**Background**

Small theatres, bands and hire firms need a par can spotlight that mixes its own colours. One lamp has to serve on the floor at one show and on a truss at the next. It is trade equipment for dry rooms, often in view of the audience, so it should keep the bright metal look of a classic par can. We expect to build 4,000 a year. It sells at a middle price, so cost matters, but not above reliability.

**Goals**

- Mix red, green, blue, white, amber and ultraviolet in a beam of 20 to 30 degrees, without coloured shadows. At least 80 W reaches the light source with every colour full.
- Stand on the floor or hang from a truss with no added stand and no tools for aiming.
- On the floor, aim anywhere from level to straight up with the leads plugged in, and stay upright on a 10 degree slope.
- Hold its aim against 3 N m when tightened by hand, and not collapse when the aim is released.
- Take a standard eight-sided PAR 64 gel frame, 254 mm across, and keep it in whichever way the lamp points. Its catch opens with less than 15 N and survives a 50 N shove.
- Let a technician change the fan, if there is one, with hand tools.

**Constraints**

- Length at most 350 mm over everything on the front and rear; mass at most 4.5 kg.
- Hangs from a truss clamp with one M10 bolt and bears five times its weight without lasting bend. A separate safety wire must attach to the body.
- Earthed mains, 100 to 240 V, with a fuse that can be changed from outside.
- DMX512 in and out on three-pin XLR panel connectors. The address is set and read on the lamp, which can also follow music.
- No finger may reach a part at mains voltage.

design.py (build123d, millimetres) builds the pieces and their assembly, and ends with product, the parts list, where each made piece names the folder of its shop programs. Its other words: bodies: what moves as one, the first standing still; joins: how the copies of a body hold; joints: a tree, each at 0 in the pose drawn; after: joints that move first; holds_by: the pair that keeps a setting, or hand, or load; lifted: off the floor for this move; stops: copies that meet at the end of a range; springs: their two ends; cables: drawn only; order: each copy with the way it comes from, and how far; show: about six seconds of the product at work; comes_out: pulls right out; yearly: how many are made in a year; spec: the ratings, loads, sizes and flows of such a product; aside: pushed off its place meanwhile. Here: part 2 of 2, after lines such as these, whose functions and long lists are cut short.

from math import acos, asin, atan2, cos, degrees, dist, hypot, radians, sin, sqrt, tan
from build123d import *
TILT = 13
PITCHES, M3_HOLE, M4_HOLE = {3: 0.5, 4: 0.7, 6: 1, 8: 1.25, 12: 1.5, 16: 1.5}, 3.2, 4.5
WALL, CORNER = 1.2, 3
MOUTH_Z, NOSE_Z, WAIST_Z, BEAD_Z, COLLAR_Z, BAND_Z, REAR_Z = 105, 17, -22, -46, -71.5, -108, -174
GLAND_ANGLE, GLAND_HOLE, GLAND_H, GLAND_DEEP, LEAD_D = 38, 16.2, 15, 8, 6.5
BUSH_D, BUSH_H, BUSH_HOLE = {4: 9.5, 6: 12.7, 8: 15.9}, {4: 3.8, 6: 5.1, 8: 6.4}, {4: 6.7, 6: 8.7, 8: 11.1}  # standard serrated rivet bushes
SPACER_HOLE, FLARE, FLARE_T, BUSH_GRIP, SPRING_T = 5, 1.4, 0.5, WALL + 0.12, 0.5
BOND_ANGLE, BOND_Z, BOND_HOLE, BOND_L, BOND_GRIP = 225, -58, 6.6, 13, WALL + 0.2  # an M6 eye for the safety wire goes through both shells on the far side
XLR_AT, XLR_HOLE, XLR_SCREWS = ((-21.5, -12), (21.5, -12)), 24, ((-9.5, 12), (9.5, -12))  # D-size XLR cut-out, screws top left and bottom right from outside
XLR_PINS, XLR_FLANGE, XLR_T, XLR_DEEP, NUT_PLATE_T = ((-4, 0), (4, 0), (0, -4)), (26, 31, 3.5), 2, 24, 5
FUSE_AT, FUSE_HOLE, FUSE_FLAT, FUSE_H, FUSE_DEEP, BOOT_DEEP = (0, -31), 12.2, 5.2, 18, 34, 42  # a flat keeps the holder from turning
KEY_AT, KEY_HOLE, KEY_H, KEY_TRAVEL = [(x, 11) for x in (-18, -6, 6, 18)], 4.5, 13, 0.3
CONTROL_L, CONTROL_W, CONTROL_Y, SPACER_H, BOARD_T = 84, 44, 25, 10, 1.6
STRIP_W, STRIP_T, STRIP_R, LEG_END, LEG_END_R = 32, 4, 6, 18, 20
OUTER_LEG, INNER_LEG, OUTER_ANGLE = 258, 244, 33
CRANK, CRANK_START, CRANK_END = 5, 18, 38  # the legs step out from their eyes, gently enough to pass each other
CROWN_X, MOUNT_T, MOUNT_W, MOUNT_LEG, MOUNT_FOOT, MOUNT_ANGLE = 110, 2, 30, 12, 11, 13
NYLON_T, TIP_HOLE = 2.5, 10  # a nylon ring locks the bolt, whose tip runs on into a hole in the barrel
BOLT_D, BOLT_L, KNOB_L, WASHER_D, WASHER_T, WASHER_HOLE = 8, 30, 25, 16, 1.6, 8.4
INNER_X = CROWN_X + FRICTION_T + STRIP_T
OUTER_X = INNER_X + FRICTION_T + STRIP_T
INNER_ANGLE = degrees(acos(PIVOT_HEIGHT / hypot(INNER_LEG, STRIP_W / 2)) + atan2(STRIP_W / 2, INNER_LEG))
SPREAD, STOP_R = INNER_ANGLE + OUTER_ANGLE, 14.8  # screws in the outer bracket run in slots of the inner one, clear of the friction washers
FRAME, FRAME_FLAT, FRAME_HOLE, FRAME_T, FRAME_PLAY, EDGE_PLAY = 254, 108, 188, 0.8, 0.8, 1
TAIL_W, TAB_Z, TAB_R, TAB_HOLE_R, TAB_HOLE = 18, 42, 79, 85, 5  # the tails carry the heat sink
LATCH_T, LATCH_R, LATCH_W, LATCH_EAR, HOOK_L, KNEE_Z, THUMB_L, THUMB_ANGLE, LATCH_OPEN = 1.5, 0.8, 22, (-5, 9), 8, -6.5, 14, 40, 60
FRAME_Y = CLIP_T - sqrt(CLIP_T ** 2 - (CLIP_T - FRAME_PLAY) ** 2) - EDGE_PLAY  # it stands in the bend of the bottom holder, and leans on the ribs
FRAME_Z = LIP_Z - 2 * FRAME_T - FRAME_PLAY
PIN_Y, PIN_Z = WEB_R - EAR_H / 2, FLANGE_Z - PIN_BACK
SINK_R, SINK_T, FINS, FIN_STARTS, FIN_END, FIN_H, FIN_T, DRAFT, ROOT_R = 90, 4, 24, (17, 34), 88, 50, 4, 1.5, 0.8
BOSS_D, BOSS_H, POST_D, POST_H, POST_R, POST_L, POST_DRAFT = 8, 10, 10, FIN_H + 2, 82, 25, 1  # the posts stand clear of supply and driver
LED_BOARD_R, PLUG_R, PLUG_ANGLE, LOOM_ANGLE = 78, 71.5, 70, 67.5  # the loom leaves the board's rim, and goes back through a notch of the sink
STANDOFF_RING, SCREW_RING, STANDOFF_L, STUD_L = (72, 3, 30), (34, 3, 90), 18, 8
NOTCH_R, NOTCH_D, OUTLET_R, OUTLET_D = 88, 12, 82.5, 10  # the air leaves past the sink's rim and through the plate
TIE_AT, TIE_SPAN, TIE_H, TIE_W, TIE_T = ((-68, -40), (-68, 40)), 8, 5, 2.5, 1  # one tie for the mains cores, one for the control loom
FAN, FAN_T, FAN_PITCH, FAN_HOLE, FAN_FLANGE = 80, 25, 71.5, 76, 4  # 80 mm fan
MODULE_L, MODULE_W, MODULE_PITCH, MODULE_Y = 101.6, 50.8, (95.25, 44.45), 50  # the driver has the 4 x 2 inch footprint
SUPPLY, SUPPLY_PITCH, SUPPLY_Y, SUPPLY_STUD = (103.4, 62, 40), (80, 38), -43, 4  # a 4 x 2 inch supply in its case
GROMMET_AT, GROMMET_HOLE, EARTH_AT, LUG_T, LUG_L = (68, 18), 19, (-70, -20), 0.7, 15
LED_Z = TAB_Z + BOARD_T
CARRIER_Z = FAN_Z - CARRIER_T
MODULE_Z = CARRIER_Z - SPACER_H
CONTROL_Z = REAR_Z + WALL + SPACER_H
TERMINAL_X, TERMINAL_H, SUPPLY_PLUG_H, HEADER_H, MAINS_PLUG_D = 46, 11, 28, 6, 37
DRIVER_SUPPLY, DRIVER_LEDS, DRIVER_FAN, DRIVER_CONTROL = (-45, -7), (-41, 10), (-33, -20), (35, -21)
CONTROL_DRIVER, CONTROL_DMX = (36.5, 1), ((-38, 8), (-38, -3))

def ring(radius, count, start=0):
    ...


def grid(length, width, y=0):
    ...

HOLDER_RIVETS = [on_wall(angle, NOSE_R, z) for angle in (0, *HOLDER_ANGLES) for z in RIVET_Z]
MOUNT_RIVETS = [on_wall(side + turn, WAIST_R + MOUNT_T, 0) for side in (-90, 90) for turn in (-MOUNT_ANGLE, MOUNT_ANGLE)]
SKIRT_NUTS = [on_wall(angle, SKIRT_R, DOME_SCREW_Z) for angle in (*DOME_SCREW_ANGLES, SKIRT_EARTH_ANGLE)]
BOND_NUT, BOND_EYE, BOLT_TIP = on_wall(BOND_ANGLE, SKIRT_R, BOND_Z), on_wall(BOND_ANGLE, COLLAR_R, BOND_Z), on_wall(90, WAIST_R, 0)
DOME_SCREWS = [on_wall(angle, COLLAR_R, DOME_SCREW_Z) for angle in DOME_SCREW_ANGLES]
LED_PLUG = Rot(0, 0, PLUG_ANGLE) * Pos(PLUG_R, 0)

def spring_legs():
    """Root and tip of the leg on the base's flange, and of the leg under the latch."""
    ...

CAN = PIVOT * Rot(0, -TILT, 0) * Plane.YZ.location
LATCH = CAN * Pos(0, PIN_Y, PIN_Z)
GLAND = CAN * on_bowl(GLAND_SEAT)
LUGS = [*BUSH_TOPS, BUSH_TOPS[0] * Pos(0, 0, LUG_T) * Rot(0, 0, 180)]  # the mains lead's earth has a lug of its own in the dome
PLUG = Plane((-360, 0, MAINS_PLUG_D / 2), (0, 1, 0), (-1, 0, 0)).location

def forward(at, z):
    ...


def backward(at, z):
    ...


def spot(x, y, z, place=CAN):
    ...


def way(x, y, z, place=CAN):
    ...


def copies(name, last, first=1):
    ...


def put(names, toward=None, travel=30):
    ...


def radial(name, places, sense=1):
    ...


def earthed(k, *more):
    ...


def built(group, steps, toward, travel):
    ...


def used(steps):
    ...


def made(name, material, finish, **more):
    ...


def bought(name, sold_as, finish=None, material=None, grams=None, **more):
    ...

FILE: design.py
def locked_screw(name, size, length):
    return bought(name, f"pan head screw M{size} x {length} with captive spring washer", "zinc steel", "steel",
                  threads=[thread(True, size, 0, SPRING_T - length)])


def rivet_bush(name, sold_as, size, length, grams):
    return bought(name, sold_as, "zinc steel", "steel", grams, set=True, threads=[thread(False, size, -length, -0.1)])

def thread(male, size, start, end, at=(0, 0)):
    return {"male": male, "d": size, "pitch": PITCHES[size], "from": [*at, start], "to": [*at, end]}


def wire(size, colour, *points):
    """A wire in the can through (point, direction)."""
    return {"d": size, "finish": f"{colour} plastic", "through": [["can", at, toward] for at, toward in points]}


def on_driver(at, high, shift=0):
    return spot(at[0], at[1] + shift, BOARD_T + high, backward((0, MODULE_Y), MODULE_Z))


def on_supply(side, y):
    """On the supply's mains plug (-1) or its 48 V plug (1)."""
    return spot(side * TERMINAL_X, SUPPLY_Y + y, MODULE_Z - SUPPLY_PLUG_H)


def on_control(at):
    return spot(*at, BOARD_T + HEADER_H, forward((0, CONTROL_Y), CONTROL_Z))


def core(x):
    """Where a core leaves the mains lead, inside the gland."""
    return spot(x, 0, -GLAND_DEEP, GLAND), way(0, 0, -1, GLAND)


def through_grommet(x, y):
    return [(spot(GROMMET_AT[0] + x, GROMMET_AT[1] + y, CARRIER_Z + z), AHEAD) for z in (-12, 5)]


def on_lug(k, sense):
    """Where a wire is crimped to an earth lug, arriving (-1) or leaving (1)."""
    return spot(LUG_L - 2, 0, LUG_T, LUGS[k - 1]), way(sense, 0, 2 * sense, LUGS[k - 1])


def spare(x, y, radius):
    """A spare turn in a wire from the dome to the carrier, so that the dome opens with the wire on."""
    return [(spot(x + dx, y + dy, BAND_Z - 18 + 7 * k), way(-dy, dx, 5)) for k, (dx, dy) in enumerate(ring(radius, 4))]


def tied(k, shift=0):
    """A wire comes from the dome, runs under a cable tie, and rises again."""
    x, y = TIE_AT[k][0] + shift, TIE_AT[k][1]
    return [(spot(x, y + 13, CARRIER_Z - 24), AHEAD), (spot(x, y, CARRIER_Z - TIE_H / 2), DOWN), (spot(x + 4, y - 13, CARRIER_Z - 24), BEHIND)]


def meets(eye, side):
    """The angle from the beam to the leg of a bracket with its eye there, when the gel frame's upper (1) or lower (-1) corner touches it."""
    y = (FRAME + FRAME_FLAT) / 2 - (eye + CRANK - STRIP_T) + side * FRAME_Y
    return degrees(atan2(y, FRAME_Z) + asin(STRIP_W / 2 / hypot(y, FRAME_Z)))


AHEAD, BEHIND, UP, DOWN, LEFT, RIGHT = way(0, 0, 1), way(0, 0, -1), way(0, 1, 0), way(0, -1, 0), [0, -1, 0], [0, 1, 0]
TILT_DOWN = INNER_ANGLE - 90 + meets(INNER_X, -1) - TILT
TILT_BACK = 270 - OUTER_ANGLE - meets(OUTER_X, 1) - TILT
SWING = (0, SPREAD)

KEYS = copies("Key", 4)
LATCH_STEPS = [put("Latch base-1"), put("Latch spring-1", BEHIND), put("Latch-1", UP), put("Latch pin-1", LEFT, 35)]
CARRIER_STEPS = [
    put("Carrier-1"), put([*copies("Carrier spacer", 4), "Earth nut-2"], BEHIND), put("Grommet-1", AHEAD),
    *built("supply", [put("Power supply-1"), put(copies("Supply standoff", 4), AHEAD)], BEHIND, 30), put(copies("Supply screw", 4), AHEAD),
    put("Driver board-1", BEHIND), put(copies("Module screw", 4), BEHIND, 40),
    put("Fan-1", AHEAD), put("Fan nut-1", RIGHT), put("Fan nut-2", LEFT), put(copies("Fan screw", 2), BEHIND, 60)]
ENGINE_STEPS = [
    put("Heat sink-1"), *built("LEDs", [put("LED board-1"), put(copies("LED", 12), AHEAD)], AHEAD, 30),
    put(copies("LED board screw", 3), AHEAD), put(copies("Lens standoff", 3), AHEAD), *[put([f"Lens holder-{k}", f"Lens-{k}"], AHEAD) for k in range(1, 13)],
    put("Lens plate-1", AHEAD), put(copies("Lens plate screw", 3), AHEAD), put(copies("Carrier standoff", 4), BEHIND),
    *built("carrier", CARRIER_STEPS, BEHIND, 60), put(copies("Carrier screw", 4), BEHIND, 60)]
DOME_STEPS = [
    put("Dome-1"), put(copies("Control spacer", 4), AHEAD, 140), put("Earth nut-1", UP), put("Display window-1", AHEAD, 140),
    put("Fuse holder-1", BEHIND, 40), put("Lock nut-1", AHEAD, 140), put("Fuse boot-1", AHEAD, 140),
    put("Cable gland-1", way(0, 0, 1, GLAND)), put("Gland nut-1", way(0, 0, -1, GLAND), 20),
    put(["DMX input-1", "DMX output-1"], BEHIND), put(copies("Nut plate", 2), AHEAD, 140), put(copies("Socket screw", 4), BEHIND),
    *built("control", [put("Control board-1"), put(["Display-1", "Microphone-1"], BEHIND), *[put([f"Key switch-{k}", f"Key-{k}"], BEHIND) for k in range(1, 5)]], AHEAD, 140),
    put(copies("Control screw", 4), AHEAD, 140), *earthed(1, "Earth lug-4")]

CAN_STEPS = [
    put("Barrel-1"), *radial("Skirt nut", SKIRT_NUTS, -1), *radial("Eye nut", [BOND_NUT], -1), put(copies("Frame holder", 3), AHEAD, 90),
    *built("latch", LATCH_STEPS, AHEAD, 90), *radial("Holder rivet", HOLDER_RIVETS),
    *built("near mount", [put("Pivot mount-1"), put("Pivot lock nut-1", RIGHT)], LEFT, 30),
    *built("far mount", [put("Pivot mount-2"), put("Pivot nut-1", LEFT)], RIGHT, 30), *radial("Mount rivet", MOUNT_RIVETS),
    *built("engine", ENGINE_STEPS, BEHIND, 150), put(copies("Sink screw", 4), AHEAD, 100), *earthed(2), *earthed(3),
    {**put(copies("Cable tie", 2)), "in_place": "tied"},
    *built("dome", DOME_STEPS, BEHIND, 50), *radial("Dome screw", DOME_SCREWS), put("Safety eye-1", way(0, 0, 1, CAN * BOND_EYE))]
STAND_STEPS = [
    put("Friction washer-1", LEFT), put("Friction washer-2", RIGHT), put("Inner bracket-1", way(0, 0, -1, Rot(0, -INNER_ANGLE, 0)), 140),
    put("Friction washer-3", LEFT), put("Friction washer-4", RIGHT), put("Outer bracket-1", way(-1, 0, 0, Rot(0, -INNER_ANGLE, 0)), 200),
    put("Stop screw-1", LEFT), put("Stop screw-2", RIGHT),
    put("Pivot washer-1", LEFT), put("Disc spring-1", LEFT), put("Pivot bolt-1", LEFT, 35), put("Pivot washer-2", RIGHT), put("Disc spring-2", RIGHT), put("Knob-1", RIGHT)]
FRAME_STEPS = [put("Gel frame-1"), put("Gel leaf-1", AHEAD)]
OPTIC = "LED lens 32 mm, 25 deg, clipped in its self-adhesive holder"

product = {
    "name": "LED PAR 64 stage spotlight",
    "yearly": 4000,
    "pieces": {
        **made("Barrel", "aluminium 3003-H14", "polished aluminium"),
        **made("Dome", "aluminium 3003-H14", "polished aluminium"),
        **made("Outer bracket", "aluminium 5052-H32", "anodised aluminium"),
        **made("Inner bracket", "aluminium 5052-H32", "anodised aluminium"),
        **made("Pivot mount", "aluminium 5052-H32", "anodised aluminium"),
        **made("Frame holder", "steel DC01", "zinc steel"),
        **made("Latch base", "mild steel S235", "zinc steel"),
        **made("Latch", "steel DC01", "zinc steel"),
        **made("Latch spring", "stainless spring steel 301", "stainless steel"),
        **made("Gel frame", "aluminium 5052-H32", "polished aluminium"),
        **made("Gel leaf", "aluminium 5052-H32", "polished aluminium"),
        **made("Heat sink", "aluminium A380", "aluminium"),
        **made("LED board", "aluminium 5052-H32", "white plastic"),  # the core of its laminate
        **made("Lens plate", "aluminium 5052-H32", "black paint"),
        **made("Carrier", "galvanised steel DX51D", "zinc steel"),
        **made("Driver board", "FR4", "green plastic"),
        **made("Control board", "FR4", "green plastic"),
        **made("Display window", "acrylic", "#701010 plastic"),
        **bought("LED", "six-colour power LED 10 W, RGBWA+UV", "white plastic", "ceramic", 1),
        **bought("Lens", OPTIC, "clear", "acrylic"), **bought("Lens holder", OPTIC, "black plastic", "PC"),
        **bought("Power supply", "enclosed power supply 103.4 x 62 x 40, 100-240 V to 48 V 120 W, short-circuit proof", "aluminium", "aluminium", 240,
                 threads=[thread(False, 3, 0, SUPPLY_STUD + 1, at) for at in grid(*SUPPLY_PITCH)]),
        **bought("Fan", "fan 80 x 25, 12 V 2 W", "black plastic", "PBT-GF30", 80),
        **bought("DMX input", "XLR panel plug, 3-pin male, D size", "black plastic", "PA6-GF30", 15),

        **bought("DMX output", "XLR panel socket, 3-pin female, D size", "black plastic", "PA6-GF30", 18),
        **bought("Key switch", "tactile switch 6 x 6 x 13", "black plastic", "PA6-GF30"),
        **bought("Key", "tactile switch 6 x 6 x 13", "black plastic", "PA6-GF30"),
        **bought("Display", "four-digit red LED display 0.36 in, 30 x 14 x 7.2", "black plastic", "PBT-GF30", 5),
        **bought("Microphone", "electret microphone 9.7 x 4.5", "aluminium", "aluminium", 0.8),
        **bought("Fuse holder", "panel fuse holder with flat, screw cap and 5 x 20 fuse T3.15A 250 V", "black plastic", "bakelite", 8, threads=[thread(True, 12, 0, -10)]),
        **bought("Fuse boot", "insulating boot for a panel fuse holder", "black rubber", "rubber", 2),
        **bought("Cable tie", "cable tie 2.5 x 100", "black plastic", "PA6", 0.3, flexible=True),
        **bought("Safety eye", "eye bolt M6 x 13", "zinc steel", "steel", 30, threads=[thread(True, 6, 0, -BOND_L)]),
        **bought("Cable gland", "low cable gland M16 x 1.5 for 5 to 8 mm, with strain relief", "black plastic", "PA6", 5, threads=[thread(True, 16, 0, -GLAND_DEEP)]),
        **bought("Gland nut", "polyamide lock nut M16 x 1.5", "black plastic", "PA6", 1.5, threads=[thread(False, 16, 0, 5)]),
        **bought("Lock nut", "polyamide lock nut M12 x 1.5", "black plastic", "PA6", 1, threads=[thread(False, 12, 0, 5)]),
        **bought("Mains plug", "earthed mains plug 250 V 16 A on a 3 x 0.75 lead", "black plastic", "PVC", 45),
        **bought("Grommet", "rubber grommet 14 x 19", "black rubber", "rubber", 1),
        **bought("Knob", "star knob 50 with steel collar and stud M8 x 25", "black plastic", "PA6-GF30", 35, threads=[thread(True, BOLT_D, 0, -KNOB_L)]),
        **bought("Pivot bolt", "ISO4017 M8x30"),
        **bought("Pivot washer", "ISO7089 M8", "brass", "steel"),  # this and the disc spring are yellow-passivated zinc
        **bought("Disc spring", "disc spring DIN 2093 A16, 16 x 8.2 x 0.9, 1000 N", "brass", "spring steel", 1),
        **bought("Friction washer", "fibre washer 8.4 x 24 x 2", "dark grey plastic", "phenolic laminate", 1),
        **rivet_bush("Pivot lock nut", "self-locking serrated rivet bush M8", BOLT_D, MOUNT_T + BUSH_H[8] + NYLON_T, 8.5),
        **rivet_bush("Pivot nut", "serrated rivet bush M8", BOLT_D, MOUNT_T + BUSH_H[8], 8),
        **rivet_bush("Skirt nut", "serrated rivet bush M4", 4, BUSH_GRIP + BUSH_H[4], 2),
        **rivet_bush("Eye nut", "serrated rivet bush M6", 6, BOND_GRIP + BUSH_H[6], 4),
        **rivet_bush("Earth nut", "serrated rivet bush M4", 4, BUSH_GRIP + BUSH_H[4], 2),
        **rivet_bush("Carrier spacer", "swage standoff M3 x 10", 3, WALL + SPACER_H, 2.5),
        **rivet_bush("Control spacer", "swage standoff M3 x 10", 3, WALL + SPACER_H, 2.5),
        **bought("Lens standoff", "hexagon standoff M3 x 18, male-female", "brass", "brass", 4,
                 threads=[thread(True, 3, 0, -STUD_L), thread(False, 3, STANDOFF_L, STANDOFF_L - STUD_L)]),
        **bought("Carrier standoff", "hexagon standoff M4 x 25, male-female", "brass", "brass", 9,
                 threads=[thread(True, 4, 0, -STUD_L), thread(False, 4, POST_L, POST_L - STUD_L)]),
        **bought("Supply standoff", "hexagon standoff M3 x 10, male-female", "brass", "brass", 2,
                 threads=[thread(True, 3, 0, -SUPPLY_STUD), thread(False, 3, SPACER_H, SPACER_H - STUD_L)]),
        **bought("Holder rivet", "semi-tubular mushroom-head rivet 4 x 6", "aluminium", "aluminium", 0.3, set=True),
        **bought("Mount rivet", "semi-tubular mushroom-head rivet 4 x 5.5", "aluminium", "aluminium", 0.3, set=True),
        **bought("Latch pin", "semi-tubular rivet 3 x 32", "zinc steel", "steel", set=True),
        **bought("Earth lug", "ring terminal M4", "brass", "brass"),
        **bought("Toothed washer", "toothed lock washer M4", "zinc steel", "steel", 0.2),
        **bought("Earth screw", "ISO7045 M4x6"),
        **locked_screw("Stop screw", 4, 10), **locked_screw("Dome screw", 4, 8), **locked_screw("Sink screw", 4, 8), **locked_screw("Carrier screw", 4, 8),
        **locked_screw("Lens plate screw", 3, 6), **locked_screw("Module screw", 3, 6), **locked_screw("Control screw", 3, 6),
        **locked_screw("LED board screw", 3, 8), **locked_screw("Socket screw", 3, 8), **locked_screw("Supply screw", 3, 8),
        **bought("Nut plate", "D-size fixing plate with two brass M3 inserts", "black plastic", "PA6-GF30", 3,
                 threads=[thread(False, 3, 0, NUT_PLATE_T, at) for at in XLR_SCREWS]),
        **bought("Fan screw", "ISO7045 M4x12"), **bought("Fan nut", "ISO10511 M4"),
    },
    "bodies": {
        "stand": ["Inner bracket-1"],
        "outer bracket": ["Outer bracket-1", *copies("Stop screw", 2), *copies("Friction washer", 4, 3)],  # the pivots' washers are free to turn with either neighbour
        "can": [name for name in used(CAN_STEPS) if name not in ("Latch-1", *KEYS)]
               + ["Pivot bolt-1", *copies("Pivot washer", 2), *copies("Disc spring", 2), *copies("Friction washer", 2)],
        "knob": ["Knob-1"],
        "latch": ["Latch-1"],
        **{name.lower(): [name] for name in KEYS},
        "frame": used(FRAME_STEPS),
    },
    "joins": [
        ["Pivot lock nut-1", "Pivot mount-1", "stake"], ["Pivot nut-1", "Pivot mount-2", "stake"],
        *[[name, "Dome-1", "stake"] for name in (*copies("Control spacer", 4), "Earth nut-1")],
        *[[name, "Carrier-1", "stake"] for name in (*copies("Carrier spacer", 4), "Earth nut-2")],
        *[[name, "Barrel-1", "stake"] for name in (*copies("Skirt nut", 4), "Eye nut-1")],
        *[[name, "LED board-1", "solder"] for name in copies("LED", 12)],
        *[[name, "Control board-1", "solder"] for name in (*copies("Key switch", 4), "Display-1", "Microphone-1")],
        ["Display window-1", "Dome-1", "glue"],
        *[[name, "LED board-1", "glue"] for name in copies("Lens holder", 12)],
        *[[name, "Carrier-1", "tie"] for name in copies("Cable tie", 2)],
        ["Fuse boot-1", "Fuse holder-1", "press"],
        ["Gel leaf-1", "Gel frame-1", "weld"],  # five spot welds in a row, 6 mm above the bottom edge
    ],
    "joints": [
        {"name": "tilt", "type": "hinge", "on": "stand", "moves": "can", "at": spot(0, 0, 0), "axis": LEFT, "range": [TILT_DOWN, TILT_BACK],
         "after": {"knob": 360}, "holds_by": ["Friction washer-2", "Inner bracket-1"]},  # the near washers drag too
        {"name": "fold", "type": "hinge", "on": "stand", "moves": "outer bracket", "at": spot(0, 0, 0), "axis": LEFT, "range": SWING,
         "after": {"knob": 360}, "holds_by": ["Friction washer-4", "Inner bracket-1"], "lifted": True},
        {"name": "knob", "type": "screw", "on": "can", "moves": "knob", "at": spot(0, 0, 0), "axis": RIGHT, "pitch": PITCHES[BOLT_D], "range": [0, 3600], "comes_out": True},
        {"name": "latch", "type": "hinge", "on": "can", "moves": "latch", "at": spot(0, PIN_Y, PIN_Z), "axis": LEFT, "range": [0, LATCH_OPEN]},
        {"name": "frame", "type": "slide", "on": "can", "moves": "frame", "axis": UP, "at": spot(0, 0, FRAME_Z), "range": [0, 150],
         "after": {"latch": LATCH_OPEN}, "comes_out": True, "holds_by": "hand"},  # let go, it falls home, where the latch keeps it
        *[{"name": name.lower(), "type": "slide", "on": "can", "moves": name.lower(), "at": spot(*at, REAR_Z), "axis": AHEAD, "range": [0, KEY_TRAVEL]}
          for name, at in zip(KEYS, KEY_AT)],
    ],
    "stops": [
        {"joint": "tilt", "at": TILT_DOWN, "between": ["Gel frame-1", "Inner bracket-1"]},
        {"joint": "tilt", "at": TILT_BACK, "between": ["Gel frame-1", "Outer bracket-1"]},
        *[{"joint": "fold", "at": end, "between": ["Stop screw-1", "Inner bracket-1"]} for end in SWING],
        {"joint": "latch", "at": 0, "between": ["Latch-1", "Latch base-1"]},
        {"joint": "latch", "at": LATCH_OPEN, "between": ["Latch-1", "Latch base-1"]},
        {"joint": "frame", "at": 0, "between": ["Gel leaf-1", "Frame holder-2"]},
    ],
    "springs": [{"copy": "Latch spring-1", "from": ["can", spot(*spring_legs()[0][1], LATCH)], "to": ["latch", spot(*spring_legs()[1][1], LATCH)]}],
    "cables": [
        {"d": LEAD_D, "finish": "black rubber", "through": [  # 1.5 m long; lead and plug lie loose on the floor and follow the can
            *[["can", spot(0, 0, z, GLAND), way(0, 0, 1, GLAND)] for z in (-GLAND_DEEP, GLAND_H)],
            ["stand", [-172, 0, 41], [-0.9, 0, -0.45]], ["stand", [-275, 0, 8], [-1, 0, -0.2]], ["stand", spot(0, 0, -32, PLUG), [-1, 0, 0]]]},
        wire(2, "brown", core(2), (spot(*FUSE_AT, REAR_Z + BOOT_DEEP + 3), BEHIND), (spot(*FUSE_AT, REAR_Z + FUSE_DEEP), BEHIND)),
        wire(2, "brown", *[(spot(FUSE_AT[0] - 6, FUSE_AT[1], REAR_Z + z), AHEAD) for z in (FUSE_DEEP - 8, BOOT_DEEP)], *spare(-30, -20, 20),
             *tied(0, 1), (spot(-56, SUPPLY_Y - 4, MODULE_Z - 40), RIGHT), (on_supply(-1, -4), AHEAD)),
        wire(2, "blue", core(0), *spare(-30, -20, 23), *tied(0, -1), (spot(-56, SUPPLY_Y + 4, MODULE_Z - 40), RIGHT), (on_supply(-1, 4), AHEAD)),
        wire(2, "green", core(-2), *spare(25, -45, 24), on_lug(1, -1)),  # earth wires are green and yellow; the supply's case is earthed by its standoffs
        wire(2, "green", on_lug(4, 1), *spare(-30, -20, 26), on_lug(2, -1)),
        wire(2, "green", on_lug(2, 1), on_lug(3, -1)),
        *[wire(2.4, colour, (on_supply(1, 2 * side), BEHIND), (spot(TERMINAL_X + 2 * side, 0, MODULE_Z - 48), UP),
               (on_driver(DRIVER_SUPPLY, TERMINAL_H, 2 * side), AHEAD)) for colour, side in (("red", 1), ("black", -1))],
        # The LED loom, driver pin to LED board pin: 1, 3 ... 11 to 9 ... 14 (cathodes); 2, 4 ... 12 to 3 ... 8 (48 V); 13 to 2; 14 to 1
        wire(4.5, "white", (on_driver(DRIVER_LEDS, HEADER_H), BEHIND), (spot(58, 42, MODULE_Z - 24), DOWN), *through_grommet(0, 2),
             (spot(44, 56, CARRIER_Z + 14), way(-1, 2, 0)), *[(spot(NOTCH_R, 0, TAB_Z - z, CAN * Rot(0, 0, LOOM_ANGLE)), AHEAD) for z in (SINK_T + FIN_H, 0)],
             (spot(3.5, 0, LED_Z + 2.3, CAN * LED_PLUG), way(-1, 0, 0, CAN * LED_PLUG))),
        *[wire(1.3, colour, (on_driver((DRIVER_FAN[0] + side, DRIVER_FAN[1]), HEADER_H), BEHIND), *through_grommet(side, -3.5),
               (spot(FAN / 2 - 0.5, side, CARRIER_Z + 15), LEFT)) for colour, side in (("red", -1.25), ("black", 1.25))],
        wire(4.5, "grey", (on_control(CONTROL_DRIVER), AHEAD), *spare(15, 35, 20), *tied(1), (on_driver(DRIVER_CONTROL, HEADER_H), AHEAD)),
        *[wire(3, "grey", (spot(*socket, REAR_Z + XLR_DEEP), AHEAD), (on_control(header), BEHIND)) for socket, header in zip(XLR_AT, CONTROL_DMX)],
    ],
    "order": [*CAN_STEPS, *STAND_STEPS, {"group": "gel frame", "steps": FRAME_STEPS},
              {**put("@gel frame", UP, 260), "aside": {"Latch-1": way(0, 12, -10)}},  # the latch is swung open on its pin
              put("Mains plug-1", [-1, 0, 0])],  # the plug comes moulded on the lead, which is wired in with the dome
    "spec": {"volts": 230, "watts": 120, "ip": 20, "grams": 3700, "loads": [{"joint": "tilt", "newton_metres": 3}, {"joint": "latch", "newtons": 50}]},
    "show": [
        {"light": True, "seconds": 0.5}, {"move": {"knob": 360}, "seconds": 0.5}, {"move": {"tilt": 50}, "seconds": 1},
        {"move": {"tilt": 0}, "seconds": 1}, {"move": {"knob": 0}, "seconds": 0.5}, {"move": {"latch": LATCH_OPEN}, "seconds": 0.5},
        {"move": {"frame": 70}, "seconds": 0.8}, {"move": {"frame": 0}, "seconds": 0.8}, {"move": {"latch": 0}, "seconds": 0.4}],
}
